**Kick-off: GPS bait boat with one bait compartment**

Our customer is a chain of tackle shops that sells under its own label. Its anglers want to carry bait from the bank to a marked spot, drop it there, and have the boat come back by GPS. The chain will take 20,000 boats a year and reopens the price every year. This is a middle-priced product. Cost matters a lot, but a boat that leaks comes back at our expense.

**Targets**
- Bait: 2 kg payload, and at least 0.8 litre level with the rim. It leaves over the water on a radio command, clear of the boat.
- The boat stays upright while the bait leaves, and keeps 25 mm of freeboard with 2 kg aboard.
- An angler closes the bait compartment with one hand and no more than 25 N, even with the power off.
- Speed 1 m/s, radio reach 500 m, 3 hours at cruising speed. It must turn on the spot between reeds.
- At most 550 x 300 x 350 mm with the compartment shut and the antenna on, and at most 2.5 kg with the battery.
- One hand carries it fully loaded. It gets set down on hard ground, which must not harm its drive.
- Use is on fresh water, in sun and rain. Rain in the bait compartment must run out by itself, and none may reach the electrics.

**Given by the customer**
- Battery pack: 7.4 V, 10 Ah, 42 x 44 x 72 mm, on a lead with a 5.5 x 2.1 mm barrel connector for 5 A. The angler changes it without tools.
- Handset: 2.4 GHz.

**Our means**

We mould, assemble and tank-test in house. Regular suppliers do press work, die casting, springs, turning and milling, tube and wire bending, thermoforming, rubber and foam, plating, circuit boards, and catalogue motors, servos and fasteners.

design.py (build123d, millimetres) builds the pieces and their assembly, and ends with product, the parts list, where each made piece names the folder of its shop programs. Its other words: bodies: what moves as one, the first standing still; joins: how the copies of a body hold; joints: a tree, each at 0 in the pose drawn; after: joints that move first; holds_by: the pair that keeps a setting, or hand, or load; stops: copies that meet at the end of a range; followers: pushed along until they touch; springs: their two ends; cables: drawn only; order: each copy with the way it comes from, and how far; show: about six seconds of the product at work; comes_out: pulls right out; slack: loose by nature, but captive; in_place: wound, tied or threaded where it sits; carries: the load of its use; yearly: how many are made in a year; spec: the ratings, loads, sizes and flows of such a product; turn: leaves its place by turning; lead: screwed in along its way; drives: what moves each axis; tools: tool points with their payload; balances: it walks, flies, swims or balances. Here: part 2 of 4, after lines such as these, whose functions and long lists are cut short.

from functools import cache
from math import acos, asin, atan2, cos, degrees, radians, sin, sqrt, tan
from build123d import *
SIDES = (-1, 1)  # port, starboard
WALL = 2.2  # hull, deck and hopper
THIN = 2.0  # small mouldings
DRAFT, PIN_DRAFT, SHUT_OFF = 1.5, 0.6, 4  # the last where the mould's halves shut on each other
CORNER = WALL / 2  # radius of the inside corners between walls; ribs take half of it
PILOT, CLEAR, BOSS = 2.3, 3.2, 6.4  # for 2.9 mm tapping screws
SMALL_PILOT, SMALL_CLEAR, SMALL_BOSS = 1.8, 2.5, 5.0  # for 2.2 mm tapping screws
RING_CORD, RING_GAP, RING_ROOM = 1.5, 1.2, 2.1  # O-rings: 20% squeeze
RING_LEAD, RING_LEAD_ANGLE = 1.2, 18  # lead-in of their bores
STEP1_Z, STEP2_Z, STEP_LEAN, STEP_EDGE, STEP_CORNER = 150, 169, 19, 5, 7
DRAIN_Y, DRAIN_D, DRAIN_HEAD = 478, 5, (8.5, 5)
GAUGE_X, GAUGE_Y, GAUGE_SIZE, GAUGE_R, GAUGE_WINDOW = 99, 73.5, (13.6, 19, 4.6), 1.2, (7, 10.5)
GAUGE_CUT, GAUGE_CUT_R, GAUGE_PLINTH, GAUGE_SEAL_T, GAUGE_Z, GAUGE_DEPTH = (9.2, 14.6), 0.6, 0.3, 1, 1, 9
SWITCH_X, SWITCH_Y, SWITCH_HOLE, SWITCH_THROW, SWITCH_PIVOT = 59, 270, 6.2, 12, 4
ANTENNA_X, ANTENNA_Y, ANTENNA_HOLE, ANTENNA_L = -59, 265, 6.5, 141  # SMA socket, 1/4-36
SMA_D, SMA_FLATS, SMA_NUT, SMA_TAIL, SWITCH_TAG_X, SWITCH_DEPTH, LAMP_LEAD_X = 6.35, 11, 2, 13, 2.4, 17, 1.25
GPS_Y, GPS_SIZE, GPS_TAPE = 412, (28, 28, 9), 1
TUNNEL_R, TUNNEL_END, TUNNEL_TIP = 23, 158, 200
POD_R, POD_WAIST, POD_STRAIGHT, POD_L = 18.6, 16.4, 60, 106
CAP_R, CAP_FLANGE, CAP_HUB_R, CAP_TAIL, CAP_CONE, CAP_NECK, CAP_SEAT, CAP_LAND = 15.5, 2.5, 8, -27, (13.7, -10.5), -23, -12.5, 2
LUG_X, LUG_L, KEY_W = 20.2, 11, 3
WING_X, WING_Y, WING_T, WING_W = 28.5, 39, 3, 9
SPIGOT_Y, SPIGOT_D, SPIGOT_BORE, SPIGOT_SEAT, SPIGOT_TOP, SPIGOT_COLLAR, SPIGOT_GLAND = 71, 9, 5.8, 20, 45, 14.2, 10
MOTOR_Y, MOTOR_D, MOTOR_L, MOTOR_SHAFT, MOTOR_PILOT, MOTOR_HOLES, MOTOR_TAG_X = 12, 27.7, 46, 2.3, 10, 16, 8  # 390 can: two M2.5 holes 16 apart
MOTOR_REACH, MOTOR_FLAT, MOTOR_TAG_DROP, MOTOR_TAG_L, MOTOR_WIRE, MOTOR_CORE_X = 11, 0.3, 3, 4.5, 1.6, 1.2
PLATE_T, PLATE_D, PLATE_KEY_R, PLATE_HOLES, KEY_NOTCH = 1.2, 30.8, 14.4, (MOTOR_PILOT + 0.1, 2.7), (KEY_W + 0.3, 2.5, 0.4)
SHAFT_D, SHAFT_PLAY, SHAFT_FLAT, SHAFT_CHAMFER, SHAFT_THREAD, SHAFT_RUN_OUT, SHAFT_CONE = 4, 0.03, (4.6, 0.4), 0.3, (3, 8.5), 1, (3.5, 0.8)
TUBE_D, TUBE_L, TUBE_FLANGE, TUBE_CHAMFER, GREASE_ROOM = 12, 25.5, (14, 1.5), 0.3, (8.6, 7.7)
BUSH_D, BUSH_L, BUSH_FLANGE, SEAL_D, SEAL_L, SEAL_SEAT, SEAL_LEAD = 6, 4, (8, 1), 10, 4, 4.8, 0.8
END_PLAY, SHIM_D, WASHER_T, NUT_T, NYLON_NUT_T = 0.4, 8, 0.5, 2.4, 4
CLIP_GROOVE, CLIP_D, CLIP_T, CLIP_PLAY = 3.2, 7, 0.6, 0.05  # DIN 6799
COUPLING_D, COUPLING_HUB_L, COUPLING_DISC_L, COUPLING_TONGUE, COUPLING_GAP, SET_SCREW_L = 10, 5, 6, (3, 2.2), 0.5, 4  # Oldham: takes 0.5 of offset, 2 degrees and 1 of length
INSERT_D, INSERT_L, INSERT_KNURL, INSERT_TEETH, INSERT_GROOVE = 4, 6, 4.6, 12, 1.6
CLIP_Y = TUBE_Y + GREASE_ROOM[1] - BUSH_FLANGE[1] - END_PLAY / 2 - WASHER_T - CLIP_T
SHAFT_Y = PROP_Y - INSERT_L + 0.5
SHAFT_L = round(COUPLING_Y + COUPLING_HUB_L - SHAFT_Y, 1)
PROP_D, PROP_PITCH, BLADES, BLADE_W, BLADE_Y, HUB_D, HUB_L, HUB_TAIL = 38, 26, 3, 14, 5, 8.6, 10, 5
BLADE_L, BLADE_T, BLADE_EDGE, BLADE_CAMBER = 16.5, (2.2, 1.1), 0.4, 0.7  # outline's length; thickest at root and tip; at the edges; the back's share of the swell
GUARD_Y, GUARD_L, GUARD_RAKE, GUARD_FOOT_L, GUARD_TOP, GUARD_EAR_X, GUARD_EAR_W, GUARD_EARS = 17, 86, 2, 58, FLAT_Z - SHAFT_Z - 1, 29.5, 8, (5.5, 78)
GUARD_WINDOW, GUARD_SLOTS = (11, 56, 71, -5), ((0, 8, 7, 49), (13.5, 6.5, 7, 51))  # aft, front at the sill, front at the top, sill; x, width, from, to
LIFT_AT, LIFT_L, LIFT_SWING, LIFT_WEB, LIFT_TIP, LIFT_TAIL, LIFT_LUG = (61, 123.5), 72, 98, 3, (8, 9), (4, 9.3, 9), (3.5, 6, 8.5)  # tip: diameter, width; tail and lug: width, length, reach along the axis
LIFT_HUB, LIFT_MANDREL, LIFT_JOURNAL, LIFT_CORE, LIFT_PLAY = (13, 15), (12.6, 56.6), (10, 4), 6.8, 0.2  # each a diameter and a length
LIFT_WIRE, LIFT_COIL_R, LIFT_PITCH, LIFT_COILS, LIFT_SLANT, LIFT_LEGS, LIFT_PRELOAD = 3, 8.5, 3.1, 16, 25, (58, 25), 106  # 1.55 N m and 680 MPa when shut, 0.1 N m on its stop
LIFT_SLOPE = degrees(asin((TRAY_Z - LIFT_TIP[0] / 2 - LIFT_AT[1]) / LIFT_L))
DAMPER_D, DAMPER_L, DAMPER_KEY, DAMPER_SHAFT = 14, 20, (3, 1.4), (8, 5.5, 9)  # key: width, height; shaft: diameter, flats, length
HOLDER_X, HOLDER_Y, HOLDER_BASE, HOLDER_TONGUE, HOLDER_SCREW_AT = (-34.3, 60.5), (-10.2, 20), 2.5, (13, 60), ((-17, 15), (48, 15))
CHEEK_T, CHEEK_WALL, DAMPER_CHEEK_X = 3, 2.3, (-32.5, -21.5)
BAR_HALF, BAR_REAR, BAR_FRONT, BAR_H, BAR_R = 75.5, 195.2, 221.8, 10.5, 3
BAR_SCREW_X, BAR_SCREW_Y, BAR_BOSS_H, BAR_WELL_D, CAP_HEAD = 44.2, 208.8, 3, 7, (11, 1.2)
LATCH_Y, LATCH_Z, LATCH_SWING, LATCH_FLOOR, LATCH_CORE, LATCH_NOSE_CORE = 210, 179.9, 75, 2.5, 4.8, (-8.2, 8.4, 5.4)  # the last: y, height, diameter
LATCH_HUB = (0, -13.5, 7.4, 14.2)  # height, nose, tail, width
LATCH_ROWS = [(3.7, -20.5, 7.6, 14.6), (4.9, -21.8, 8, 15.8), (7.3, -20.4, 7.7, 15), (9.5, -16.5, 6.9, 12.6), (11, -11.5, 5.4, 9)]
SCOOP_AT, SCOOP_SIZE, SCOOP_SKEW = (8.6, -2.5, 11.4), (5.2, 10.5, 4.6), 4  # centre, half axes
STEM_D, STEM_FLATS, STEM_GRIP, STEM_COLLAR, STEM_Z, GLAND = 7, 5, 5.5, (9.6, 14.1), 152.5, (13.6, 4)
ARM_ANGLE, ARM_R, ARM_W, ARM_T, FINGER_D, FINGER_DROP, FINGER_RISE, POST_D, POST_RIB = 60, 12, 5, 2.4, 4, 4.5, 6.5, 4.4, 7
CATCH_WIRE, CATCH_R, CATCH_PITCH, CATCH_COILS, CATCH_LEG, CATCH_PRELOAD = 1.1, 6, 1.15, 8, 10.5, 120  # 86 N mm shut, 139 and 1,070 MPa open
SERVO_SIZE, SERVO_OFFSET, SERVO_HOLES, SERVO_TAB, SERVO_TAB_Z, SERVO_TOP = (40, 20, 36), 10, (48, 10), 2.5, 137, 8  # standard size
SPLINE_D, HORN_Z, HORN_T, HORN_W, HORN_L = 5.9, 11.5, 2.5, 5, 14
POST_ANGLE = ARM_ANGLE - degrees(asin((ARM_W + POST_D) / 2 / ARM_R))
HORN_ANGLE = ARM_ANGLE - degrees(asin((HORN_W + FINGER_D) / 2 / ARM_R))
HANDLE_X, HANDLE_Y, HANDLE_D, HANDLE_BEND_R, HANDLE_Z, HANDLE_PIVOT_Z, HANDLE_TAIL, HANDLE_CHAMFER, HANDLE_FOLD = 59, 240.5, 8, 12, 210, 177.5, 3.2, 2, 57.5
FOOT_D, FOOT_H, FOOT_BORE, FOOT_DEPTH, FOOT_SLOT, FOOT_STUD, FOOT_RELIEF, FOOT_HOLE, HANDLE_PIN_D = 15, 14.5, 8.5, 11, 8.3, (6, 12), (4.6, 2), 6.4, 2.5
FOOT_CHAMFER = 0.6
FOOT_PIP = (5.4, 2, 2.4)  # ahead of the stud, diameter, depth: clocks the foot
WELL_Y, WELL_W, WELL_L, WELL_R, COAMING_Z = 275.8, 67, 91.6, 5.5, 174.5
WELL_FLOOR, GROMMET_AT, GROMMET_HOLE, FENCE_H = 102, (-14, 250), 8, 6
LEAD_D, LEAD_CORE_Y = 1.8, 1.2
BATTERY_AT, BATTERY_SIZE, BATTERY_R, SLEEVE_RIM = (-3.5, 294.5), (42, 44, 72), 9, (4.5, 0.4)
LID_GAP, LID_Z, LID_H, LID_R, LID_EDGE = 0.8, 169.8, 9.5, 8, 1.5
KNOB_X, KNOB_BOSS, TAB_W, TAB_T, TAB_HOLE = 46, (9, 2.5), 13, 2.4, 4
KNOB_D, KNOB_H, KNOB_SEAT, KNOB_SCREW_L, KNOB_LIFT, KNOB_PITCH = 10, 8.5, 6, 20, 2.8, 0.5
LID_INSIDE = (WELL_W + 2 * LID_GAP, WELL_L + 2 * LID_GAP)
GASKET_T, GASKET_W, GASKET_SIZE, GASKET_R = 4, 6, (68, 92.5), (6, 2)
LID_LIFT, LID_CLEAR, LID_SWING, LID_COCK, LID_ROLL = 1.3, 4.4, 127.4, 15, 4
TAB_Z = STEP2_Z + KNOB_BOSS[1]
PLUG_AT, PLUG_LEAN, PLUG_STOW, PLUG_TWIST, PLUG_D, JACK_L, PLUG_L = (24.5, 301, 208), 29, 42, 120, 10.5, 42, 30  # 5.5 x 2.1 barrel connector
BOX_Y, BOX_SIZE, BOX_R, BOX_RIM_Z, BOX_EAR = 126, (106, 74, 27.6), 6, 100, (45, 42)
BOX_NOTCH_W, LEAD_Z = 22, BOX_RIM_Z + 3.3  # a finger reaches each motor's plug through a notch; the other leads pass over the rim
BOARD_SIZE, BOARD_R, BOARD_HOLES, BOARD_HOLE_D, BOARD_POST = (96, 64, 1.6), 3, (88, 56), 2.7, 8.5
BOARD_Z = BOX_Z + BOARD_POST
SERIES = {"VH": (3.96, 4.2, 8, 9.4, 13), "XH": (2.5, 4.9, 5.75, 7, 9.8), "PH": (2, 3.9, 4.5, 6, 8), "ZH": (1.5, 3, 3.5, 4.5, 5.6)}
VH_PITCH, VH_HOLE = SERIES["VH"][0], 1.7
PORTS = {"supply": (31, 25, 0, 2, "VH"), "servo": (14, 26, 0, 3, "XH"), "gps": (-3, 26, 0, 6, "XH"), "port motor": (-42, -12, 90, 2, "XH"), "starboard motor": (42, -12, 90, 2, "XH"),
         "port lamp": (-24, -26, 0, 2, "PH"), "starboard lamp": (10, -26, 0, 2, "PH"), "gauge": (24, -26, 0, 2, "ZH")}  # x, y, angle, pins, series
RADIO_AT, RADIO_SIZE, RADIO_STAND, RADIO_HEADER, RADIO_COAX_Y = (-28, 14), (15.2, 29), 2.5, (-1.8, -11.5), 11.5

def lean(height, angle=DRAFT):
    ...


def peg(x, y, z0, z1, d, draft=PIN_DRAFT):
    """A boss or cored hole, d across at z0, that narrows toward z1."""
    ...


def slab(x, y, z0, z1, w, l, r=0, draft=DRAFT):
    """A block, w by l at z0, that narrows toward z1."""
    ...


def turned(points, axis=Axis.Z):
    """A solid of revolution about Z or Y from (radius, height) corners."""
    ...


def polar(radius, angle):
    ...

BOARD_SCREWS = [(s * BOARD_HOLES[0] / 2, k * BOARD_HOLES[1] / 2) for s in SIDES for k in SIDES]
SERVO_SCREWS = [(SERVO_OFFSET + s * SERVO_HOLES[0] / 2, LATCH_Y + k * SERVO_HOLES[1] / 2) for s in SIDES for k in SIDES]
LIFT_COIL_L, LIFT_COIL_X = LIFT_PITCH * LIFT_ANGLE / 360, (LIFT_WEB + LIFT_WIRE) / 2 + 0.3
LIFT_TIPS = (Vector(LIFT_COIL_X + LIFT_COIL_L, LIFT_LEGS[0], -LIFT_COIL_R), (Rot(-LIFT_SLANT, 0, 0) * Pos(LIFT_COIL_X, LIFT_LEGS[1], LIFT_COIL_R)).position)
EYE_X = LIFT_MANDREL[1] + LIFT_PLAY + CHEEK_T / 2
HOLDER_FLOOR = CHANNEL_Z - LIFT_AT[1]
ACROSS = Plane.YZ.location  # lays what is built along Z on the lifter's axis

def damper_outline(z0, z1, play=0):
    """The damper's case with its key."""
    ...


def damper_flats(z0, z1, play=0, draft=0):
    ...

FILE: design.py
def make_lifter_arm():
    """Its axis is Z and it points along X. The spring sits on the mandrel and pushes under the lug, the damper's shaft fits the hub, and the tail meets the holder's stop."""
    (hub_d, hub_l), (mandrel_d, mandrel_l), (journal_d, journal_l), (tip_d, tip_w), (lug_h, lug_l, lug_reach) = LIFT_HUB, LIFT_MANDREL, LIFT_JOURNAL, LIFT_TIP, LIFT_LUG
    (tail_w, tail_l, tail_reach), flank, end = LIFT_TAIL, degrees(acos((hub_d - tip_d) / 2 / LIFT_L)), mandrel_l + journal_l
    with BuildPart() as arm:
        with BuildSketch():
            Polygon(*(polar(hub_d / 2, s * flank) for s in (1, -1)), *(Vector(LIFT_L, 0) + polar(tip_d / 2, s * flank) for s in SIDES), align=None)
            Circle(hub_d / 2)
            with Locations((LIFT_L, 0)):
                Circle(tip_d / 2)
        extrude(amount=LIFT_WEB / 2, both=True, taper=1)
        add([peg(0, 0, -LIFT_WEB / 2, -hub_l, hub_d - 0.2, 1), peg(0, 0, LIFT_WEB / 2, mandrel_l, mandrel_d), peg(0, 0, mandrel_l, end, journal_d, 0),
             *(peg(LIFT_L, 0, s * LIFT_WEB / 2, s * tip_w / 2, tip_d - 0.1) for s in SIDES)])
        with Locations(Rot(0, 0, -LIFT_SLOPE - LIFT_SWING)):
            add(slab(0, -tail_l / 2, 0, -tail_reach, tail_w, tail_l, 0.5, PIN_DRAFT))
        with Locations(Rot(0, 0, -LIFT_SLOPE - LIFT_SLANT)):
            add(slab(LIFT_LEGS[1] - lug_l / 2, LIFT_COIL_R + (LIFT_WIRE + lug_h) / 2, LIFT_WEB / 2, lug_reach, lug_l, lug_h, 1, PIN_DRAFT))
        chamfer(arm.edges().sort_by(Axis.Z)[-1], 0.4)
        socket_floor = DAMPER_SHAFT[2] - hub_l
        add([peg(0, 0, end, 0, LIFT_CORE), damper_flats(-hub_l, socket_floor, 0.3, PIN_DRAFT), peg(0, 0, socket_floor, 0, DAMPER_SHAFT[1]),
             *(peg(LIFT_L, 0, s * tip_w / 2, s * 1, tip_d - 2 * THIN) for s in SIDES)], mode=Mode.SUBTRACT)
    return arm.part


def make_lifter_spring():
    """Coiled about X, as it sits with the hopper shut. Its long leg lies on the holder's tongue."""
    start = Vector(LIFT_COIL_X + LIFT_COIL_L, 0, -LIFT_COIL_R)
    with BuildPart() as spring:
        with BuildLine() as wire:
            Line(LIFT_TIPS[0], start)
            coil = Edge.make_helix(LIFT_PITCH, LIFT_COIL_L, LIFT_COIL_R).moved(Plane((start.X, 0, 0), x_dir=(0, 0, -1), z_dir=(-1, 0, 0)).location)
            add(coil)
            Line(coil @ 1, LIFT_TIPS[1])
        path = wire.wire()
        with BuildSketch(Plane(path @ 0, z_dir=path % 0)):
            Circle(LIFT_WIRE / 2)
        sweep(path=path)
    return spring.part


def holder_cheek(x, bore, toe=0):
    """A closed eye on the lifter's axis, yet unpierced; with a toe it runs forward as a rib."""
    r = bore / 2 + CHEEK_WALL
    foot = r + lean(HOLDER_FLOOR)
    with BuildPart() as cheek:
        with BuildSketch(Plane.YZ.offset(x)):
            with BuildLine():
                ThreePointArc(polar(r, DRAFT), (0, r), polar(r, 180 - DRAFT))
                front = [(toe + 0.2, HOLDER_FLOOR + 1), (toe, HOLDER_FLOOR + 2 * HOLDER_BASE)] if toe else [(foot, HOLDER_FLOOR + 1)]
                Polyline(polar(r, 180 - DRAFT), (-foot, HOLDER_FLOOR + 1), *front, polar(r, DRAFT))
            make_face()
        extrude(amount=CHEEK_T, both=True)
        add(slab(x, 0, HOLDER_FLOOR, r + 1, CHEEK_T + 2 * lean(HOLDER_FLOOR, PIN_DRAFT), 2 * (foot + toe + 1), 0, PIN_DRAFT), mode=Mode.INTERSECT)
    return cheek.part


def holder_bores():
    """The damper's keyed seat and the arm's bearing, in line."""
    return damper_outline(HOLDER_X[0] - DAMPER_L, DAMPER_CHEEK_X[1] + CHEEK_T, LIFT_PLAY).fuse(peg(0, 0, DAMPER_CHEEK_X[1], EYE_X + CHEEK_T, LIFT_JOURNAL[0] + LIFT_PLAY, 0)).moved(ACROSS)


def make_lifter_holder():
    """Its origin is on the arm's axis. The spring's long leg presses the tongue onto the deck, and its coil pulls the arm's eye up; one screw stands beside that eye, the other beside the damper's."""
    (port, starboard), (rear, front), (tongue_w, tongue_l), top = HOLDER_X, HOLDER_Y, HOLDER_TONGUE, HOLDER_FLOOR + HOLDER_BASE
    with BuildPart() as holder:
        with BuildSketch(Plane.XY.offset(HOLDER_FLOOR)) as base:
            Polygon((port, rear), (starboard, rear), (starboard, tongue_l), (starboard - tongue_w, tongue_l), (starboard - tongue_w, front), (port, front), align=None)
            fillet(base.vertices(), 1.5)
            with Locations(*HOLDER_SCREW_AT):
                Circle(CLEAR / 2, mode=Mode.SUBTRACT)
        extrude(amount=HOLDER_BASE)
        add([*(holder_cheek(x, DAMPER_D + LIFT_PLAY) for x in DAMPER_CHEEK_X), holder_cheek(EYE_X, LIFT_JOURNAL[0] + LIFT_PLAY, tongue_l - 3)])
        # the leg's seat, and the stop for the arm's tail
        add([slab(LIFT_TIPS[0].X - 1, LIFT_LEGS[0] - 4, top - 1, -LIFT_COIL_R - LIFT_WIRE / 2, 8, 8, 0),
             slab(LIFT_WEB - LIFT_TAIL[2], (LIFT_TAIL[0] + CHEEK_T) / 2, top, -LIFT_HUB[0] / 2 - 0.3, 2 * LIFT_WEB, CHEEK_T, 0, PIN_DRAFT)])
        add(holder_bores(), mode=Mode.SUBTRACT)
    return holder.part


# ---------------------------------------------------------------- latch

def bar_body(inset=0):
    with BuildPart() as body:
        add(slab(0, (BAR_REAR + BAR_FRONT) / 2 - LATCH_Y, 0, BAR_H - inset, 2 * (BAR_HALF - inset), BAR_FRONT - BAR_REAR - 2 * inset, BAR_R + 0.5 - inset, 2))
        fillet(body.faces().sort_by(Axis.Z)[-1].edges(), max(1.2 - inset, 0.6))
    return body.part


def make_latch_bar():
    """Stands on the deck; its origin is on the latch's axis."""
    wells = [(s * BAR_SCREW_X, BAR_SCREW_Y - LATCH_Y) for s in SIDES]
    with BuildPart() as bar:
        add(bar_body())
        add(bar_body(THIN), mode=Mode.SUBTRACT)
        add([peg(0, 0, BAR_H - 1, GLAND[1], STEM_D + 4.2), *(peg(x, y, BAR_H - 1, BAR_BOSS_H, BAR_WELL_D + 3.2) for x, y in wells)])
        add([peg(0, 0, BAR_H, GLAND[1], STEM_D + 0.45),
             *(peg(x, y, BAR_H, BAR_BOSS_H + THIN, BAR_WELL_D) for x, y in wells), *(peg(x, y, BAR_H, 0, CLEAR, 0) for x, y in wells)], mode=Mode.SUBTRACT)
    return bar.part


def make_screw_cap():
    """A bead on its shank grips the well."""
    shank = BAR_WELL_D / 2
    with BuildPart() as cap:
        Cylinder(CAP_HEAD[0] / 2, CAP_HEAD[1], align=(Align.CENTER, Align.CENTER, Align.MIN))
        fillet(cap.edges().sort_by(Axis.Z)[-1], 0.5)
        add(turned([(0, 0), (shank, 0), (shank, -1), (shank + 0.25, -1.5), (shank - 0.2, -2.6), (0, -2.6)]))
        add(peg(0, 0, -2.6, 0, BAR_WELL_D - 2.6, 2), mode=Mode.SUBTRACT)
    return cap.part


def teardrop(z, nose, tail, width):
    waist = tail - 0.36 * (tail - nose)
    half = [(0.36 * width, tail - 0.1 * (tail - nose)), (width / 2, waist), (0.42 * width, (waist + nose) / 2), (0.21 * width, nose + 0.075 * (tail - nose))]
    points = [(0, tail), *half, (0, nose), *((-x, y) for x, y in half[::-1])]
    return Face(Wire([Edge.make_spline([Vector(x, y, z) for x, y in points], periodic=True, parameters=list(range(len(points) + 1)))]))


def stem_end(z0, z1, play):
    """The stem's upper end with its two flats."""
    return peg(0, 0, z0, z1, STEM_D - 0.3 + play) & slab(0, 0, z0, z1, STEM_FLATS + play, 2 * STEM_D, 0, PIN_DRAFT)


def latch_pocket():
    """A horseshoe that cores the head out round its socket, and rises between the scoops."""
    (_, nose, tail, width), (core_y, core_h, core_d) = LATCH_HUB, LATCH_NOSE_CORE
    with BuildPart() as pocket:
        loft([teardrop(0, nose + 1.6, tail - 1, width - 3), teardrop(LATCH_CORE, nose + 1.8, tail - 1.2, width - 3.3)], ruled=True)
        add([slab(0, 0, LATCH_CORE, 0, STEM_FLATS + 3, STEM_D + 3, 2.5, 1), slab(0, tail + 1, LATCH_CORE, 0, width, 2 * tail - 2, 0, 1)], mode=Mode.SUBTRACT)
        add(peg(0, core_y, LATCH_CORE - 1, core_h, core_d, 2))
    return pocket.part


def finger_scoop(side):
    across, along, down = SCOOP_SIZE
    with BuildPart() as scoop:
        with BuildSketch():
            Ellipse(down, along)
            split(bisect_by=Plane.YZ)
        revolve(axis=Axis.Y)
    return scoop.part.moved(Pos(side * (SCOOP_AT[0] + down - across), *SCOOP_AT[1:]) * Rot(0, 0, -side * SCOOP_SKEW) * Rot(0, -90, 0))


def make_latch_head():
    """Its nose points aft over the hopper's lip; a scoop on each side lets two fingers turn it."""
    with BuildPart() as head:
        loft([teardrop(*row) for row in LATCH_ROWS[1:]])
        loft([teardrop(*row) for row in LATCH_ROWS[:2]], ruled=True)
        loft([teardrop(0, LATCH_HUB[1] + 0.2, LATCH_HUB[2] - 0.4, LATCH_HUB[3] - 0.6), teardrop(LATCH_ROWS[0][0], LATCH_HUB[1], LATCH_HUB[2] - 0.2, LATCH_HUB[3] - 0.2)], ruled=True)
        add([stem_end(0, STEM_GRIP, 0.1), latch_pocket(), peg(0, LATCH_HUB[1] - 1.8, 0, 7.8, 2.8, 2), peg(0, 0, 0, LATCH_ROWS[-1][0], SMALL_CLEAR, 0), peg(0, 0, LATCH_ROWS[-1][0], STEM_GRIP + LATCH_FLOOR, 4.8)], mode=Mode.SUBTRACT)
        add([finger_scoop(s) for s in SIDES], mode=Mode.SUBTRACT)
    return head.part


def make_latch_stem():
    """Its arm lies against the deck's post. The spring pulls at the arm's finger just above the arm, and the servo's horn pushes at its foot."""
    shoulder, top, (x, y, _) = LATCH_Z - STEM_Z, LATCH_Z + STEM_GRIP - STEM_Z, polar(ARM_R, ARM_ANGLE)
    with BuildPart() as stem:
        with BuildSketch():
            SlotCenterPoint((x / 2, y / 2), (x, y), ARM_W)
            Circle(CATCH_R + CATCH_WIRE)
        extrude(amount=ARM_T)
        add([peg(0, 0, 0, STEM_COLLAR[1], STEM_COLLAR[0] + 0.2), peg(x, y, 0, FINGER_RISE, FINGER_D + 0.08), peg(x, y, 0, -FINGER_DROP, FINGER_D + 0.03)])
        add(peg(0, 0, STEM_COLLAR[1], shoulder, STEM_D + 0.1, 0.5))
        add(stem_end(shoulder, top, 0))
        add([peg(0, 0, 0, STEM_COLLAR[1] - 2.5, 5.6), peg(0, 0, 0, top - 10, 3.6), peg(0, 0, top, top - 8.2, SMALL_PILOT, 0)], mode=Mode.SUBTRACT)
    return stem.part


CATCH_FROM = POST_ANGLE + degrees(acos((CATCH_R + (CATCH_WIRE + POST_D + 0.28) / 2) / ARM_R))  # where its legs leave the coil, for the post and for the finger
CATCH_TO = ARM_ANGLE - degrees(acos((CATCH_R + (CATCH_WIRE + FINGER_D) / 2) / ARM_R))
CATCH_ANGLE = 360 * (CATCH_COILS + 1) + CATCH_TO - CATCH_FROM
CATCH_L, CATCH_Z = CATCH_PITCH * CATCH_ANGLE / 360, STEM_Z + ARM_T + CATCH_WIRE / 2 + 0.2
CATCH_TIPS = polar(CATCH_R, CATCH_FROM) + polar(CATCH_LEG, CATCH_FROM - 90) + Vector(0, 0, CATCH_L), polar(CATCH_R, CATCH_TO) + polar(CATCH_LEG, CATCH_TO + 90)


def make_latch_spring():
    """Coiled about the stem's collar, as it sits with the latch shut; opening winds it up. It is wound left-handed, so that each leg bears near the root of its post or finger."""
    with BuildPart() as spring:
        with BuildLine() as wire:
            Line(CATCH_TIPS[1], polar(CATCH_R, CATCH_TO))
            add(Edge.make_helix(CATCH_PITCH, CATCH_L, CATCH_R, lefthand=True).moved(Rot(0, 0, CATCH_TO)))
            Line(polar(CATCH_R, CATCH_FROM) + Vector(0, 0, CATCH_L), CATCH_TIPS[0])
        path = wire.wire()
        with BuildSketch(Plane(path @ 0, z_dir=path % 0)):
            Circle(CATCH_WIRE / 2)
        sweep(path=path)
    return spring.part


# ---------------------------------------------------------------- handle

def make_handle():
    """Its origin lies midway between the pivots."""
    height = HANDLE_Z - HANDLE_PIVOT_Z
    with BuildPart() as handle:
        with BuildLine(Plane.XZ) as path:
            FilletPolyline((-HANDLE_X, -HANDLE_TAIL), (-HANDLE_X, height), (HANDLE_X, height), (HANDLE_X, -HANDLE_TAIL), radius=HANDLE_BEND_R)
        with BuildSketch(Plane((-HANDLE_X, 0, -HANDLE_TAIL))):
            Circle(HANDLE_D / 2)
        sweep(path=path.line)
        chamfer(handle.edges().filter_by(GeomType.CIRCLE).group_by(Axis.Z)[0], HANDLE_CHAMFER)
        Cylinder(HANDLE_PIN_D / 2, 2 * HANDLE_X + FOOT_D, rotation=(0, 90, 0), mode=Mode.SUBTRACT)
    return handle.part


def make_handle_foot():
    """Stands on z = 0 with its M6 stud down; the slot faces aft."""
    r, stud, relief = FOOT_D / 2, FOOT_STUD[0] / 2, FOOT_RELIEF[0] / 2
    with BuildPart() as foot:
        add(turned([(0, -FOOT_STUD[1]), (stud - FOOT_CHAMFER, -FOOT_STUD[1]), (stud, FOOT_CHAMFER - FOOT_STUD[1]), (stud, -FOOT_RELIEF[1]), (relief, -FOOT_RELIEF[1]), (relief, 0), (r, 0),
                    (r, FOOT_H - FOOT_CHAMFER), (r - FOOT_CHAMFER, FOOT_H), (FOOT_BORE / 2, FOOT_H), (FOOT_BORE / 2, FOOT_H - FOOT_DEPTH), (0, FOOT_H - FOOT_DEPTH)]))
        with Locations((0, 0, FOOT_H - FOOT_DEPTH)):
            Box(FOOT_SLOT, FOOT_D, FOOT_DEPTH, align=(Align.CENTER, Align.MAX, Align.MIN), mode=Mode.SUBTRACT)
        with Locations((0, 0, HANDLE_PIVOT_Z - STEP2_Z)):
            Cylinder(HANDLE_PIN_D / 2, FOOT_D, rotation=(0, 90, 0), mode=Mode.SUBTRACT)
        add(Pos(0, FOOT_PIP[0], 0) * turned([(0, 0), (FOOT_PIP[1] / 2, 0), (FOOT_PIP[1] / 2, FOOT_PIP[2] - 0.3 * FOOT_PIP[1]), (0, FOOT_PIP[2])]), mode=Mode.SUBTRACT)
    return foot.part


# ---------------------------------------------------------------- lid

def lid_body(inset=0):
    with BuildPart() as body:
        add(slab(0, 0, 0, LID_H - inset, *(size + 2 * (THIN - inset) for size in LID_INSIDE), LID_R - inset, 1))
        fillet(body.faces().sort_by(Axis.Z)[-1].edges(), max(LID_EDGE - inset, 0.5))
    return body.part


def make_lid():
    with BuildPart() as lid:
        add(lid_body())
        with BuildSketch(Plane.XY.offset(TAB_Z - LID_Z)):
            SlotCenterToCenter(2 * KNOB_X, TAB_W)
            with Locations(*((s * KNOB_X, 0) for s in SIDES)):
                Circle(TAB_HOLE / 2, mode=Mode.SUBTRACT)
        extrude(amount=TAB_T)
        add(lid_body(THIN), mode=Mode.SUBTRACT)
    return lid.part


def make_lid_gasket():
    with BuildPart() as gasket:
        with BuildSketch():
            RectangleRounded(*GASKET_SIZE, GASKET_R[0])
            RectangleRounded(*(size - 2 * GASKET_W for size in GASKET_SIZE), GASKET_R[1], mode=Mode.SUBTRACT)
        extrude(amount=GASKET_T)
    return gasket.part


def make_lid_knob():
    """A screw and its nylon-insert nut lock in it, and turn with it."""
    with BuildPart() as knob:
        add(peg(0, 0, 0, KNOB_H, KNOB_D, DRAFT))
        fillet(knob.edges().sort_by(Axis.Z)[-1], 0.6)
        with BuildSketch():
            RegularPolygon(5.6 / 2, 6, major_radius=False)
        extrude(amount=NYLON_NUT_T + 0.2, mode=Mode.SUBTRACT)
        add([peg(0, 0, 0, KNOB_H, CLEAR, 0), peg(0, 0, KNOB_H, KNOB_SEAT, 6)], mode=Mode.SUBTRACT)
    return knob.part


# ---------------------------------------------------------------- deck fittings

def make_drain_plug():
    """A bead on its shank catches under the deck."""
    shank = DRAIN_D / 2 + 0.25
    with BuildPart() as plug:
        add(peg(0, 0, 0, DRAIN_HEAD[1], DRAIN_HEAD[0], 2))
        fillet(plug.edges().sort_by(Axis.Z)[-1], 0.8)
        add(turned([(0, 0), (shank, 0), (shank, -WALL), (shank + 0.3, -WALL - 0.6), (shank - 0.7, -6), (0, -6)]))
    return plug.part


def make_gauge_seal():
    with BuildPart() as seal:
        with BuildSketch():
            RectangleRounded(*GAUGE_SIZE[:2], GAUGE_R)
            RectangleRounded(*GAUGE_CUT, GAUGE_CUT_R, mode=Mode.SUBTRACT)
        extrude(amount=GAUGE_SEAL_T)
    return seal.part


# ---------------------------------------------------------------- drives

def pod_body(inset=0):
    radius, tip, nose = POD_WAIST - inset, POD_L - inset, 3 - 0.7 * inset
    bore, floor = CAP_R + RING_GAP, RING_LEAD + RING_ROOM
    with BuildPart() as body:
        with BuildSketch():
            with BuildLine():
                if inset:
                    Polyline((0, tip), (0, 0), (bore + lean(RING_LEAD, RING_LEAD_ANGLE), 0), (bore, RING_LEAD), (bore, floor), (CAP_R + 0.2, floor), (CAP_R + 0.1, MOTOR_Y), (radius + 0.5, MOTOR_Y), (radius, POD_STRAIGHT))
                else:
                    Polyline((0, tip), (0, 0), (POD_R, 0), (POD_R, floor + 1.9), (POD_R - 1.1, floor + 4.5), (radius, POD_STRAIGHT))
                TangentArc((radius, POD_STRAIGHT), (nose, tip), tangent=(-0.02, 1))
                Line((nose, tip), (0, tip))
            make_face()
        revolve(axis=Axis.Y)
    return body.part


def make_pod():
    """The shaft's axis is Y, the mouth at y = 0. A wing takes two screws; the wires rise through the spigot, whose step pushes its ring past the hull's lead-in."""
    with BuildPart() as pod:
        add(pod_body(), rotation=(0, 90, 0))
        add(slab(0, (SPIGOT_Y + MOTOR_Y) / 2 - 3, 0, TUNNEL_R - 0.4, THIN + 0.4, SPIGOT_Y - MOTOR_Y - 12, 0, PIN_DRAFT))
        fillet(pod.edges(Select.NEW), CORNER / 2)
        with BuildSketch():
            with Locations((0, WING_Y)):
                SlotCenterToCenter(2 * WING_X, WING_W)
            with Locations(*((s * WING_X, WING_Y) for s in SIDES)):
                Circle(CLEAR / 2, mode=Mode.SUBTRACT)
        extrude(amount=WING_T)
        fillet(pod.edges(Select.NEW), CORNER)
        with Locations(*((s * LUG_X, LUG_L / 2, 0) for s in SIDES)):
            Cylinder(SMALL_BOSS / 2, LUG_L, rotation=(90, 0, 0))
        add([slab(0, LUG_L / 2, 0, s * 1.5, 2 * LUG_X, LUG_L, 0, 0) for s in SIDES])
        add(peg(0, SPIGOT_Y, 0, SPIGOT_SEAT, SPIGOT_COLLAR + 0.4))
        fillet(pod.edges(Select.NEW), CORNER)
        add([peg(0, SPIGOT_Y, SPIGOT_SEAT, SPIGOT_SEAT + RING_LEAD, SPIGOT_D + 2 * RING_GAP - 0.2), peg(0, SPIGOT_Y, SPIGOT_SEAT, SPIGOT_TOP, SPIGOT_D)])
        chamfer(pod.edges().sort_by(Axis.Z)[-1], 0.4)
        add(pod_body(WALL + 0.2), mode=Mode.SUBTRACT)
        # keys that keep the motor plate from turning
        with Locations(*((0, MOTOR_Y - PLATE_T / 2 + 0.5, s * (PLATE_KEY_R + 1.15)) for s in SIDES)):
            Box(KEY_W, PLATE_T + 0.8, 2)
        add(peg(0, SPIGOT_Y, SPIGOT_TOP, 0, SPIGOT_BORE), mode=Mode.SUBTRACT)
        with Locations(Rot(-90, 0, 0)):
            add([peg(s * LUG_X, 0, 0, LUG_L - 2, SMALL_PILOT + 0.08) for s in SIDES], mode=Mode.SUBTRACT)
    return pod.part


def make_pod_cap():
    """Its spigot clamps the motor plate, and a step on it pushes the ring past the pod's lead-in. The shaft tube is bonded in: a parallel land centres it, and its flange squares it."""
    end, bore, step, valley = MOTOR_Y - PLATE_T, TUBE_D / 2 + 0.03, CAP_R + RING_GAP - 0.1, CAP_SEAT - 3.5
    with BuildPart() as cap:
        with BuildSketch():
            with BuildLine():
                Polyline((CAP_HUB_R, CAP_SEAT), (bore + lean(CAP_SEAT - CAP_TAIL - CAP_LAND, 1), CAP_SEAT), (bore, CAP_TAIL + CAP_LAND), (bore, CAP_TAIL),
                         (CAP_HUB_R - 0.3, CAP_TAIL), (CAP_HUB_R + 0.2, CAP_NECK))
                Spline((CAP_HUB_R + 0.2, CAP_NECK), CAP_CONE, (CAP_R + 0.6, -CAP_FLANGE))
                Polyline((CAP_R + 0.6, -CAP_FLANGE), (POD_R, -CAP_FLANGE), (POD_R, 0), (step, 0), (step - 0.03, RING_LEAD), (CAP_R + 0.02, RING_LEAD), (CAP_R - 0.12, end - 0.8), (CAP_R - 0.5, end),
                         (CAP_R - THIN, end), (CAP_R - THIN - 0.2, -CAP_FLANGE))
                Spline((CAP_R - THIN - 0.2, -CAP_FLANGE), (CAP_CONE[0] - THIN, CAP_CONE[1] + 0.8), (CAP_HUB_R + 1.3, valley))
                Polyline((CAP_HUB_R + 1.3, valley), (CAP_HUB_R + 0.2, valley), (CAP_HUB_R, CAP_SEAT))
            make_face()
        revolve(axis=Axis.Y)
        with BuildSketch(Plane.XZ):
            SlotCenterToCenter(2 * LUG_X, SMALL_BOSS)
            Circle(POD_R - 1, mode=Mode.SUBTRACT)
            with Locations(*((s * LUG_X, 0) for s in SIDES)):
                Circle(SMALL_CLEAR / 2, mode=Mode.SUBTRACT)
        extrude(amount=CAP_FLANGE)
    return cap.part


def make_motor_plate():
    with BuildPart() as plate:
        with BuildSketch():
            Circle(PLATE_D / 2)
            Circle(PLATE_HOLES[0] / 2, mode=Mode.SUBTRACT)
            with GridLocations(MOTOR_HOLES, 0, 2, 1):
                Circle(PLATE_HOLES[1] / 2, mode=Mode.SUBTRACT)
            with GridLocations(0, 2 * PLATE_KEY_R + KEY_NOTCH[1], 1, 2):
                RectangleRounded(*KEY_NOTCH, mode=Mode.SUBTRACT)
        extrude(amount=PLATE_T)
    return plate.part


def make_shaft_tube():
    """The seal's pocket opens at z = 0; the flange is at the other end."""
    r, flange, neck, seal, grease, bore, c = TUBE_D / 2, TUBE_FLANGE[0] / 2, TUBE_L - TUBE_FLANGE[1], SEAL_D / 2, GREASE_ROOM[0] / 2, BUSH_D / 2, TUBE_CHAMFER
    with BuildPart() as tube:
        with BuildSketch(Plane.XZ):
            Polygon((seal + c, 0), (r - c, 0), (r, c), (r, neck), (flange, neck), (flange, TUBE_L - c), (flange - c, TUBE_L), (bore + c, TUBE_L), (bore, TUBE_L - c),
                    (bore, GREASE_ROOM[1] + c), (bore + c, GREASE_ROOM[1]), (grease, GREASE_ROOM[1]), (grease, SEAL_SEAT), (seal, SEAL_SEAT), (seal, SEAL_LEAD), align=None)
        revolve(axis=Axis.Z)
    return tube.part


def make_shaft():
    """M3 at z = 0, then the cone that leads the seal on, the clip's groove, and a flat for the set screw at the other end."""
    r, screw, c, shoulder, groove = (SHAFT_D - SHAFT_PLAY) / 2, SHAFT_THREAD[0] / 2, SHAFT_CHAMFER, SHAFT_THREAD[1] + SHAFT_RUN_OUT, CLIP_Y - SHAFT_Y - CLIP_PLAY
    with BuildPart() as shaft:
        with BuildSketch(Plane.XZ):
            Polygon((0, 0), (screw - c, 0), (screw, c), (screw, shoulder), (SHAFT_CONE[0] / 2, shoulder), (r, shoulder + SHAFT_CONE[1]), (r, SHAFT_L - c), (r - c, SHAFT_L), (0, SHAFT_L), align=None)
            with Locations((CLIP_GROOVE / 2, groove)):
                Rectangle(r, CLIP_T + CLIP_PLAY, align=Align.MIN, mode=Mode.SUBTRACT)
        revolve(axis=Axis.Z)
        with Locations((0, SHAFT_D / 2 - SHAFT_FLAT[1], SHAFT_L)):
            Box(SHAFT_D, SHAFT_D, SHAFT_FLAT[0], align=(Align.CENTER, Align.MIN, Align.MAX), mode=Mode.SUBTRACT)
    return shaft.part


def blade_section(hand, angle):
    """The cut across a blade at that angle round its outline from the tip: a cambered lens on the helix, with a narrow land at each edge."""
    x, half = PROP_D / 2 - BLADE_L / 2 * (1 - cos(radians(angle))), BLADE_W / 2 * sin(radians(angle))
    swell = (BLADE_T[1] + (BLADE_T[0] - BLADE_T[1]) * (PROP_D / 2 - x) / BLADE_L - BLADE_EDGE) * min(1, 5 * half / BLADE_W)
    chord = [k / 4 for k in range(-4, 5)]
    back, face = ([Vector(x, u * half, hand * PROP_PITCH * degrees(atan2(u * half, x)) / 360 - BLADE_Y + way * (BLADE_EDGE / 2 + share * swell * (1 - abs(u) ** 3))) for u in chord]
                  for way, share in ((1, BLADE_CAMBER), (-1, 1 - BLADE_CAMBER)))
    return Wire([Edge.make_spline(back, parameters=chord), Edge.make_line(back[-1], face[-1]), Edge.make_spline(face[::-1], parameters=chord), Edge.make_line(face[0], back[0])])


def make_propeller_insert():
    """Bought. Its knurl takes the torque and its groove the thrust."""
    with BuildPart() as insert:
        with BuildSketch():
            Polygon(*(polar((INSERT_D if k % 2 else INSERT_KNURL) / 2, 180 * k / INSERT_TEETH) for k in range(2 * INSERT_TEETH)), align=None)
        extrude(amount=-INSERT_L)
        add([make_sleeve(INSERT_D - 0.2, 2 * INSERT_D, -(INSERT_L + INSERT_GROOVE) / 2, (INSERT_GROOVE - INSERT_L) / 2), peg(0, 0, 0, -INSERT_L, SHAFT_THREAD[0], 0)], mode=Mode.SUBTRACT)
    return insert.part

def propeller(hand):
    """Moulded over its insert. The hub's front face is z = 0, its tail toward -Z."""
    blade = Solid.make_loft([blade_section(hand, angle) for angle in range(160, 0, -10)])
    with BuildPart() as part:
        with BuildSketch(Plane.XZ):
            with BuildLine():
                Polyline((0, -HUB_L - HUB_TAIL), (0, 0), (HUB_D / 2, 0), (HUB_D / 2, -HUB_L))
                TangentArc((HUB_D / 2, -HUB_L), (0, -HUB_L - HUB_TAIL), tangent=(0, -1))
            make_face()
        revolve(axis=Axis.Z)
        with PolarLocations(0, BLADES):
            add(blade)
        add([make_propeller_insert(), peg(0, 0, 0, -INSERT_L, SHAFT_THREAD[0], 0), peg(0, 0, -INSERT_L, -HUB_L - HUB_TAIL + 3, 2.4, DRAFT)], mode=Mode.SUBTRACT)
    return part.part


def make_port_propeller():
    return propeller(-1)


def make_starboard_propeller():
    return propeller(1)


def guard_trough(radius, y0, y1):
    """A U about the shaft, open upward."""
    flare, top = radians(2), GUARD_TOP
    start = (radius * cos(flare), -radius * sin(flare))
    brim = start[0] + (top - start[1]) * tan(flare)
    with BuildPart() as part:
        with BuildSketch(Plane.XZ.offset(-y0)):
            with BuildLine():
                ThreePointArc(start, (0, -radius), (-start[0], start[1]))
                Polyline((-start[0], start[1]), (-brim, top), (brim, top), start)
            make_face()
        extrude(amount=y0 - y1)
    return part.part


def guard_window(reach):
    aft, sill_front, top_front, sill = GUARD_WINDOW
    with BuildPart() as part:
        with BuildSketch(Plane.YZ) as side:
            Polygon((aft + lean(GUARD_TOP - sill, SHUT_OFF), sill), (sill_front, sill), (top_front, GUARD_TOP), (aft, GUARD_TOP), align=None)
            fillet(side.vertices().group_by(Axis.Y)[0], 4)
        extrude(amount=reach, both=True)
    return part.part


def make_guard():
    """The shaft's axis is Y; the aft edge is at y = 0."""
    outer = TUNNEL_R + THIN
    with BuildPart() as guard:
        add(guard_trough(outer, 0, GUARD_L))
        with BuildSketch(Plane.XY.offset(GUARD_TOP)):
            with Locations(*((0, y) for y in GUARD_EARS)):
                SlotCenterToCenter(2 * GUARD_EAR_X, GUARD_EAR_W)
            with Locations(*((s * GUARD_EAR_X, y) for s in SIDES for y in GUARD_EARS)):
                Circle(CLEAR / 2, mode=Mode.SUBTRACT)
        extrude(amount=-THIN)
        # raked ends
        with BuildSketch(Plane.YZ):
            Polygon((0, GUARD_TOP), (GUARD_RAKE, -outer - 1), (GUARD_FOOT_L, -outer - 1), (GUARD_L, GUARD_TOP - THIN - 1), (GUARD_L, GUARD_TOP), align=None)
        extrude(amount=2 * outer, both=True, mode=Mode.INTERSECT)
        add([guard_trough(TUNNEL_R, -1, GUARD_L + 1), guard_window(2 * outer)], mode=Mode.SUBTRACT)
        add([slab(s * x, (y0 + y1) / 2, -outer - 1, -outer / 2, w, y1 - y0, w / 2 - 0.4, 1) for x, w, y0, y1 in GUARD_SLOTS for s in (SIDES if x else (1,))], mode=Mode.SUBTRACT)
    return guard.part


# ---------------------------------------------------------------- control box and board

def box_body(inset=0):
    with BuildPart() as body:
        add(slab(0, 0, BOX_SIZE[2], inset, *(size - 2 * inset for size in BOX_SIZE[:2]), BOX_R - inset))
        fillet(body.faces().sort_by(Axis.Z)[0].edges(), 3 - inset)
    return body.part


def box_notches():
    """The walls' gaps beside the motors' plugs."""
    return [slab(s * BOX_SIZE[0] / 2, PORTS["port motor"][1], BOX_SIZE[2], BOARD_POST + BOARD_SIZE[2], 4 * THIN, BOX_NOTCH_W, 0, SHUT_OFF) for s in SIDES]


def make_control_box():
    with BuildPart() as box:
        add(box_body())
        with BuildSketch(Plane.XY.offset(BOX_SIZE[2])):
            with GridLocations(2 * BOX_EAR[0], 0, 2, 1):
                SlotCenterToCenter(2 * BOX_EAR[1], 10, rotation=90)
            with GridLocations(2 * BOX_EAR[0], 2 * BOX_EAR[1], 2, 2):
                Circle(CLEAR / 2, mode=Mode.SUBTRACT)
        extrude(amount=-WALL)
        add([box_body(THIN), *box_notches()], mode=Mode.SUBTRACT)
        add([peg(x, y, 1, BOARD_POST, SMALL_BOSS) for x, y in BOARD_SCREWS])
        add([peg(x, y, BOARD_POST, THIN, SMALL_PILOT, 0) for x, y in BOARD_SCREWS], mode=Mode.SUBTRACT)
    return box.part


def make_main_board():
    with BuildPart() as board:
        with BuildSketch():
            RectangleRounded(*BOARD_SIZE[:2], BOARD_R)
            with Locations(*BOARD_SCREWS):
                Circle(BOARD_HOLE_D / 2, mode=Mode.SUBTRACT)
            with Locations(*((PORTS["supply"][0] + s * VH_PITCH / 2, PORTS["supply"][1]) for s in SIDES)):
                Circle(VH_HOLE / 2, mode=Mode.SUBTRACT)
        extrude(amount=BOARD_SIZE[2])
    return board.part


# ---------------------------------------------------------------- bought parts

def pan_screw(d, length, head_d, head_h, pointed):
    tip = [(0.1 * d, -length), (d / 2, 0.8 * d - length)] if pointed else [(0.38 * d, -length), (d / 2, 0.12 * d - length)]
    with BuildPart() as screw:
        add(turned([(0, -length), *tip, (d / 2, 0), (head_d / 2, 0), (head_d / 2, 0.55 * head_h), (0.43 * head_d, 0.83 * head_h), (0.3 * head_d, head_h), (0, head_h)]))
        with BuildSketch(Plane.XY.offset(head_h)):
            Rectangle(0.52 * head_d, 0.13 * head_d)
            Rectangle(0.13 * head_d, 0.52 * head_d)
        extrude(amount=-0.6 * head_h, mode=Mode.SUBTRACT)
    return screw.part


def make_tapping_screw():
    return pan_screw(2.9, 9.5, 5.5, 2.4, True)


@cache
def make_long_tapping_screw():
    return pan_screw(2.9, 13, 5.5, 2.4, True)


def make_small_screw(length):
    return pan_screw(2.2, length, 4.2, 1.83, True)


def make_set_screw():
    with BuildPart() as screw:
        add(turned([(0, -SET_SCREW_L), (1.15, -SET_SCREW_L), (1.5, 0.36 - SET_SCREW_L), (1.5, 0), (0, 0)]))
        with BuildSketch():
            RegularPolygon(0.75, 6, major_radius=False)
        extrude(amount=-1.56, mode=Mode.SUBTRACT)
    return screw.part


def make_nut(d, flats, height):
    with BuildPart() as nut:
        with BuildSketch():
            RegularPolygon(flats / 2, 6, major_radius=False)
        extrude(amount=height)
        add(turned([(d / 2, 0), (flats / 2, 0), (0.6 * flats, 0.07 * flats), (0.6 * flats, height - 0.07 * flats), (flats / 2, height), (d / 2, height)]), mode=Mode.INTERSECT)
    return nut.part


def make_nylon_nut(d, flats, metal, height):
    with BuildPart() as nut:
        add([make_nut(d, flats, metal), turned([(d / 2, metal), (0.47 * flats, metal), (0.4 * flats, height), (d / 2, height)])])
    return nut.part


def make_sleeve(bore, d, z0, z1):
    with BuildPart() as sleeve:
        with BuildSketch(Plane.XY.offset(z0)):
            Circle(d / 2)
            if bore:
                Circle(bore / 2, mode=Mode.SUBTRACT)
        extrude(amount=z1 - z0)
    return sleeve.part


def make_o_ring(bore, cord=RING_CORD):
    with BuildPart() as ring:
        Torus((bore + cord) / 2, cord / 2)
    return ring.part


def make_clip():
    """Its mouth opens toward +X."""
    with BuildPart() as clip:
        with BuildSketch():
            Circle(CLIP_D / 2)
            Circle(CLIP_GROOVE / 2, mode=Mode.SUBTRACT)
            Rectangle(CLIP_D, 0.89 * CLIP_GROOVE, align=(Align.MIN, Align.CENTER), mode=Mode.SUBTRACT)
        extrude(amount=CLIP_T)
    return clip.part


def make_bush():
    """Its flange lies below z = 0."""
    bore, r, flange = SHAFT_D / 2 + 0.005, BUSH_D / 2 + 0.015, BUSH_FLANGE[0] / 2
    return turned([(bore, -BUSH_FLANGE[1]), (flange, -BUSH_FLANGE[1]), (flange, 0), (r, 0), (r, BUSH_L - 0.3), (r - 0.3, BUSH_L), (bore, BUSH_L)])


def make_lip_seal():
    """Its open side, toward +Z, faces the water."""
    r, lip = SEAL_D / 2 + 0.05, SHAFT_D / 2 - 0.2
    return turned([(r - 0.3, 0), (r, 0.5), (r, SEAL_L), (r - 1, SEAL_L), (r - 1, 1.2), (lip + 1.2, 1.2), (lip + 1.2, 3.2), (lip + 0.5, 3.2), (lip, 2.6), (lip + 0.5, 1), (lip + 0.5, 0)])


def make_coupling_hub(bore, tongue_angle):
    """Its back is z = 0, and its set screw lies along Y."""
    with BuildPart() as hub:
        with BuildSketch():
            Circle(COUPLING_D / 2)
        extrude(amount=COUPLING_HUB_L)
        with BuildSketch(Plane.XY.offset(COUPLING_HUB_L)):
            Circle(COUPLING_D / 2)
            Rectangle(COUPLING_D, COUPLING_TONGUE[0], rotation=tongue_angle, mode=Mode.INTERSECT)
        extrude(amount=COUPLING_TONGUE[1])
        Hole(bore / 2)
        with BuildSketch(Plane.XZ):
            with Locations((0, COUPLING_HUB_L / 2)):
                Circle(3 / 2)  # M3
        extrude(amount=-COUPLING_D, mode=Mode.SUBTRACT)
    return hub.part


def make_coupling_disc():
    width, depth = COUPLING_TONGUE[0] + 0.04, COUPLING_TONGUE[1]
    with BuildPart() as disc:
        add(peg(0, 0, 0, COUPLING_DISC_L, COUPLING_D, 0))
        add([slab(0, 0, 0, depth, 2 * COUPLING_D, width, 0, 0), slab(0, 0, COUPLING_DISC_L, COUPLING_DISC_L - depth, width, 2 * COUPLING_D, 0, 0)], mode=Mode.SUBTRACT)
    return disc.part


def make_motor():
    """Its face is z = 0, the can toward +Z."""
    with BuildPart() as motor:
        add(turned([(MOTOR_SHAFT / 2 + 0.02, -2.5), (MOTOR_PILOT / 2, -2.5), (MOTOR_PILOT / 2, 0), (MOTOR_D / 2 - 1, 0), (MOTOR_D / 2, 1), (MOTOR_D / 2, MOTOR_L), (MOTOR_PILOT / 2, MOTOR_L),
                    (MOTOR_PILOT / 2, MOTOR_L + 3), (MOTOR_SHAFT / 2 + 0.02, MOTOR_L + 3), (MOTOR_SHAFT / 2 + 0.02, MOTOR_L - 5), (9.3, MOTOR_L - 5), (9.3, 6), (MOTOR_SHAFT / 2 + 0.02, 6)]))
        add([peg(s * MOTOR_HOLES / 2, 0, 0, 4.5, 2.5, 0) for s in SIDES], mode=Mode.SUBTRACT)
        add([slab(s * MOTOR_TAG_X, MOTOR_TAG_DROP, MOTOR_L, MOTOR_L + MOTOR_TAG_L, 0.5, 2.8, 0, 0) for s in SIDES])
    return motor.part


def make_motor_rotor():
    with BuildPart() as rotor:
        add(turned([(0, -MOTOR_REACH), (MOTOR_SHAFT / 2 - 0.01, -MOTOR_REACH), (MOTOR_SHAFT / 2 - 0.01, 6.1), (9, 6.1), (9, MOTOR_L - 13), (3.5, MOTOR_L - 13), (3.5, MOTOR_L - 5.1), (MOTOR_SHAFT / 2, MOTOR_L - 5.1), (MOTOR_SHAFT / 2, MOTOR_L + 3.5), (0, MOTOR_L + 3.5)]))
        with Locations((0, MOTOR_SHAFT / 2 - MOTOR_FLAT, -MOTOR_REACH)):
            Box(3, 3, 8, align=(Align.CENTER, Align.MIN, Align.MIN), mode=Mode.SUBTRACT)
    return rotor.part


def make_potting():
    with BuildPart() as potting:
        add(peg(0, 0, 0, -10, SPIGOT_BORE - 0.04))
        add([peg(s * MOTOR_CORE_X, 0, 0, -10, MOTOR_WIRE + 0.1, 0) for s in SIDES], mode=Mode.SUBTRACT)
    return potting.part


def make_servo():
    """Its origin is on the output's axis, level with the top of its tabs."""
    length, width, height = SERVO_SIZE
    crown = HORN_Z - 1.5
    with BuildPart() as servo:
        add([slab(SERVO_OFFSET, 0, SERVO_TOP - height, SERVO_TOP, length, width, 1.5, 0), slab(SERVO_OFFSET, 0, -SERVO_TAB, 0, SERVO_HOLES[0] + 6.5, width - 1.5, 1.5, 0), peg(0, 0, SERVO_TOP, crown, 13, 0)])
        add([*(peg(x, y - LATCH_Y, 0, -SERVO_TAB, SMALL_CLEAR, 0) for x, y in SERVO_SCREWS), peg(0, 0, crown, crown - 8, SPLINE_D + 0.1, 0)], mode=Mode.SUBTRACT)
    return servo.part


def make_servo_output():
    """With its horn, which is screwed onto the spline."""
    tip = polar(HORN_L, HORN_ANGLE)
    with BuildPart() as output:
        add(peg(0, 0, HORN_Z - 9.4, HORN_Z, SPLINE_D, 0))
        with BuildSketch(Plane.XY.offset(HORN_Z)):
            SlotCenterPoint(tip / 2, tip, HORN_W)
            Circle(SPLINE_D / 2 + 1.5)
        extrude(amount=HORN_T)
    return output.part


def make_battery():
    (w, l, h), (rim, film) = BATTERY_SIZE, SLEEVE_RIM
    with BuildPart() as battery:
        add(slab(0, 0, 0, h, w, l, BATTERY_R, 0))
        fillet(battery.edges().group_by(Axis.Z)[-1] + battery.edges().group_by(Axis.Z)[0], 3)
        add(slab(0, 0, h, h - film, w - 2 * rim, l - 2 * rim, BATTERY_R - rim, 0), mode=Mode.SUBTRACT)
    return battery.part


def ribbed(z, count, d, grow):
    """The ribs of a strain relief, from z down."""
    return [(r, z - 2.6 * k - drop) for k in range(count) for r, drop in (((d + k * grow) / 2, 0), ((d + k * grow) / 2, 1.6), ((d + k * grow) / 2 - 0.7, 1.6), ((d + k * grow) / 2 - 0.7, 2.6))]


def make_battery_jack():
    grip = [(PLUG_D / 2 - depth, -20 - 1.8 * k - drop) for k in range(8) for depth, drop in ((0, 0), (0.25, 0.3), (0, 0.6))]
    return turned([(0, 0), *ribbed(0, 5, 6, 0.45), (4.2, -13), (PLUG_D / 2, -17), *grip, (PLUG_D / 2, -JACK_L), (5.5 / 2, -JACK_L), (5.5 / 2, 9.6 - JACK_L), (0, 9.6 - JACK_L)])


def make_boat_plug():
    return turned([(0, 9.5), (5.5 / 2, 9.5), (5.5 / 2, 0), (4.6, 0), (4.6, -15), (3.8, 10.4 - PLUG_L), *ribbed(10.4 - PLUG_L, 4, 7.4, -0.4), (0, -PLUG_L)])


def make_grommet():
    """It grips each core of the boat's lead in a hole of its own."""
    r = GROMMET_HOLE / 2 + 0.3
    with BuildPart() as grommet:
        add(turned([(0, 1.5), (5.5, 1.5), (5.5, 0), (r, 0), (r, -WALL), (5.5, -WALL), (5.5, -WALL - 1.5), (0, -WALL - 1.5)]))
        add([peg(0, s * LEAD_CORE_Y, 1.5, -WALL - 1.5, LEAD_D, 0) for s in SIDES], mode=Mode.SUBTRACT)
    return grommet.part


def make_cable_tie():
    with BuildPart() as tie:
        with BuildSketch():
            SlotCenterToCenter(2 * LEAD_CORE_Y, LEAD_D + 2, rotation=90)
            Rectangle(5.5, 4.5, align=(Align.MAX, Align.CENTER))
            SlotCenterToCenter(2 * LEAD_CORE_Y, LEAD_D, rotation=90, mode=Mode.SUBTRACT)
        extrude(amount=-2.5)
    return tie.part


def make_switch():
    """Its origin is on top of the deck; its bush is M6 x 0.75."""
    with BuildPart() as switch:
        add([slab(0, 0, -WALL, -WALL - 10, 13, 8, 0.5, 0), peg(0, 0, -WALL, SWITCH_PIVOT + 1, 6, 0), *(slab(s * SWITCH_TAG_X, 0, -WALL - 10, -SWITCH_DEPTH, 0.8, 2, 0, 0) for s in SIDES)])
        add(peg(0, 0, SWITCH_PIVOT + 1, SWITCH_PIVOT - 0.5, 5, 0), mode=Mode.SUBTRACT)
        with Locations((0, 0, SWITCH_PIVOT)):
            Sphere(2.25, mode=Mode.SUBTRACT)
    return switch.part


def make_switch_lever():
    with BuildPart() as lever:
        with BuildSketch(Plane.XZ):
            SlotCenterPoint((0, 5), (0, 0), 4.4)
            split(bisect_by=Plane.YZ)
        revolve(axis=Axis.Z)
    return lever.part


def make_switch_boot():
    with BuildPart() as boot:
        add(turned([(3, 0), (7.2, 0), (7.2, 2.2), (5.9, 2.2), (5.9, 4.3), (4.6, 4.3), (4.6, 6.4), (3, 6.4)]))
        fillet([e for e in boot.edges().filter_by(GeomType.CIRCLE) if (round(e.radius, 1), round(e.arc_center.Z, 1)) in ((7.2, 2.2), (5.9, 4.3), (4.6, 6.4))], 0.8)
    return boot.part


def make_antenna_socket():
    """An SMA bulkhead socket; its origin is on top of the deck."""
    with BuildPart() as socket:
        with BuildSketch(Plane.XY.offset(-WALL)):
            RegularPolygon(SMA_FLATS / 2, 6, major_radius=False)
        extrude(amount=-2)
        add([peg(0, 0, -WALL, 9, SMA_D, 0), peg(0, 0, -WALL - 2, -SMA_TAIL, 3.4, 0)])
    return socket.part


def make_antenna():
    groove = lambda z, r: [(r, z - 0.3), (r - 0.4, z - 0.3), (r - 0.4, z + 0.3), (r, z + 0.3)]
    with BuildPart() as antenna:
        add(turned([(0, 7.5), (SMA_D / 2, 7.5), (SMA_D / 2, 0), (5.2, 0), (5.8, 0.8), *groove(9, 5.8), *groove(19, 5.9), *groove(27.5, 5.9), (5.9, 76), (5.1, 90), (4, 108), (3.5, ANTENNA_L - 13),
                    (3.8, ANTENNA_L - 12.5), (3.7, ANTENNA_L), (0, ANTENNA_L)]))
        fillet(antenna.edges().filter_by(GeomType.CIRCLE).sort_by(Axis.Z)[-1], 3.2)
    return antenna.part


def make_lamp():
    with BuildPart() as lamp:
        add(turned([(0, 0), (2.9, 0), (2.9, 1), (2.5, 1), (2.5, 8.6), (0, 8.6)]))
        fillet(lamp.edges().filter_by(GeomType.CIRCLE).sort_by(Axis.Z)[-1], 2.4)
        add([slab(s * LAMP_LEAD_X, 0, 0, -4, 0.5, 0.5, 0, 0) for s in SIDES])
    return lamp.part


def make_gauge():
    """Its origin is level with the deck; two wings snap in under it."""
    (w, l), top = (size - 0.2 for size in GAUGE_CUT), GAUGE_SIZE[2]
    with BuildPart() as gauge:
        add([slab(0, 0, GAUGE_Z, top, *GAUGE_SIZE[:2], GAUGE_R), slab(0, 0, GAUGE_Z, -1.6, w, l, GAUGE_CUT_R, 0), slab(0, 0, 0, -GAUGE_DEPTH, w - 1, l - 3, 0, 0),
             *(slab(0, s, -GAUGE_DEPTH, -GAUGE_DEPTH - 3, 0.6, 0.6, 0, 0) for s in SIDES)])
        with BuildSketch(Plane.YZ):
            Polygon((l / 2 - 2, -GAUGE_DEPTH), (l / 2 - 0.3, -GAUGE_DEPTH), (l / 2 + 0.6, -WALL), (l / 2 - 0.1, -WALL), (l / 2 - 0.9, 1 - GAUGE_DEPTH), (l / 2 - 2, 1 - GAUGE_DEPTH), align=None)
            mirror(about=Plane.YZ)
        extrude(amount=2, both=True)
        add(slab(0, 0, top, top - 1, *GAUGE_WINDOW, 0.5, 0), mode=Mode.SUBTRACT)
    return gauge.part


def make_damper():
    """Its face is z = 0, the case toward -Z."""
    with BuildPart() as damper:
        add(damper_outline(0, -DAMPER_L))
        chamfer(damper.faces().sort_by(Axis.Z)[-1].edges(), 0.4)
        add(peg(0, 0, 0, 2 - DAMPER_L, DAMPER_SHAFT[0] + 0.06, 0), mode=Mode.SUBTRACT)
    return damper.part


def make_damper_shaft():
    with BuildPart() as shaft:
        add([peg(0, 0, 0, 2 - DAMPER_L, DAMPER_SHAFT[0], 0), damper_flats(0, DAMPER_SHAFT[2])])
        chamfer(shaft.faces().sort_by(Axis.Z)[-1].edges(), 0.5)
    return shaft.part


def make_gps():
    """The patch antenna is on top, at z = 0."""
    w, l, h = GPS_SIZE
    with BuildPart() as gps:
        add([slab(0, 0, 0, -4, 25, 25, 2, 0), slab(0, 0, -4, -5.2, w, l, 1.5, 0), slab(0, 2, -5.2, 1 - h, 18, 16, 0.5, 0), slab(0, 2.5 - l / 2, -5.2, -h, 10, 5, 0, 0)])
    return gps.part


def make_radio():
    w, l = RADIO_SIZE
    with BuildPart() as radio:
        add([slab(*RADIO_HEADER, 0, RADIO_STAND, 10.2, 5.1, 0, 0), slab(0, 0, RADIO_STAND, RADIO_STAND + 1, w, l, 0.5, 0), slab(0, 1, RADIO_STAND + 1, RADIO_STAND + 3, w - 2, 14, 0.5, 0),
             peg(0, RADIO_COAX_Y, RADIO_STAND + 1, RADIO_STAND + 3.4, 2.4, 0)])
    return radio.part


def connector_size(port):
    """Length, width, height of the socket and height to the top of its plug."""
    pins, series = PORTS[port][3:]
    pitch, ends, *others = SERIES[series]
    return (pins - 1) * pitch + ends, *others


def plug_body(port, play):
    length, width, _, top = connector_size(port)
    return slab(0, 0, 2, top, length - 1.7 + play, width - 1.7 + play, 0, 0).fuse(slab(0, width / 2 - 0.6, 3, top, 1.4 + play, 1.2 + play, 0, 0))


def make_socket(port):
    length, width, height, _ = connector_size(port)
    with BuildPart() as socket:
        add(slab(0, 0, 0, height, length, width, 0, 0))
        add(plug_body(port, -0.05), mode=Mode.SUBTRACT)
    return socket.part


def make_plug(port):
    with BuildPart() as plug:
        add(plug_body(port, 0))
    return plug.part


# ---------------------------------------------------------------- places

UP, DOWN, AHEAD, AFT, STARBOARD, PORT = (0, 0, 1), (0, 0, -1), (0, 1, 0), (0, -1, 0), (1, 0, 0), (-1, 0, 0)
FLIP = Rot(180, 0, 0)
BOARD_TOP = BOARD_Z + BOARD_SIZE[2]
GPS_Z = STEP1_Z - WALL - GPS_TAPE
LID_PIVOT = Vector(-KNOB_X, WELL_Y, TAB_Z + TAB_T / 2 + LID_LIFT)
LID_TURN = Rot(0, 0, LID_SWING) * Rot(0, -LID_COCK, 0) * Rot(-LID_ROLL, 0, 0)
LID_X, LID_Y, LID_UP = ((LID_TURN * Pos(*way)).position for way in (STARBOARD, AHEAD, UP))
LID_ANGLE = degrees(acos((LID_X.X + LID_Y.Y + LID_UP.Z - 1) / 2))
LID_AXIS = Vector(LID_Y.Z - LID_UP.Y, LID_UP.X - LID_X.Z, LID_X.Y - LID_Y.X).normalized()
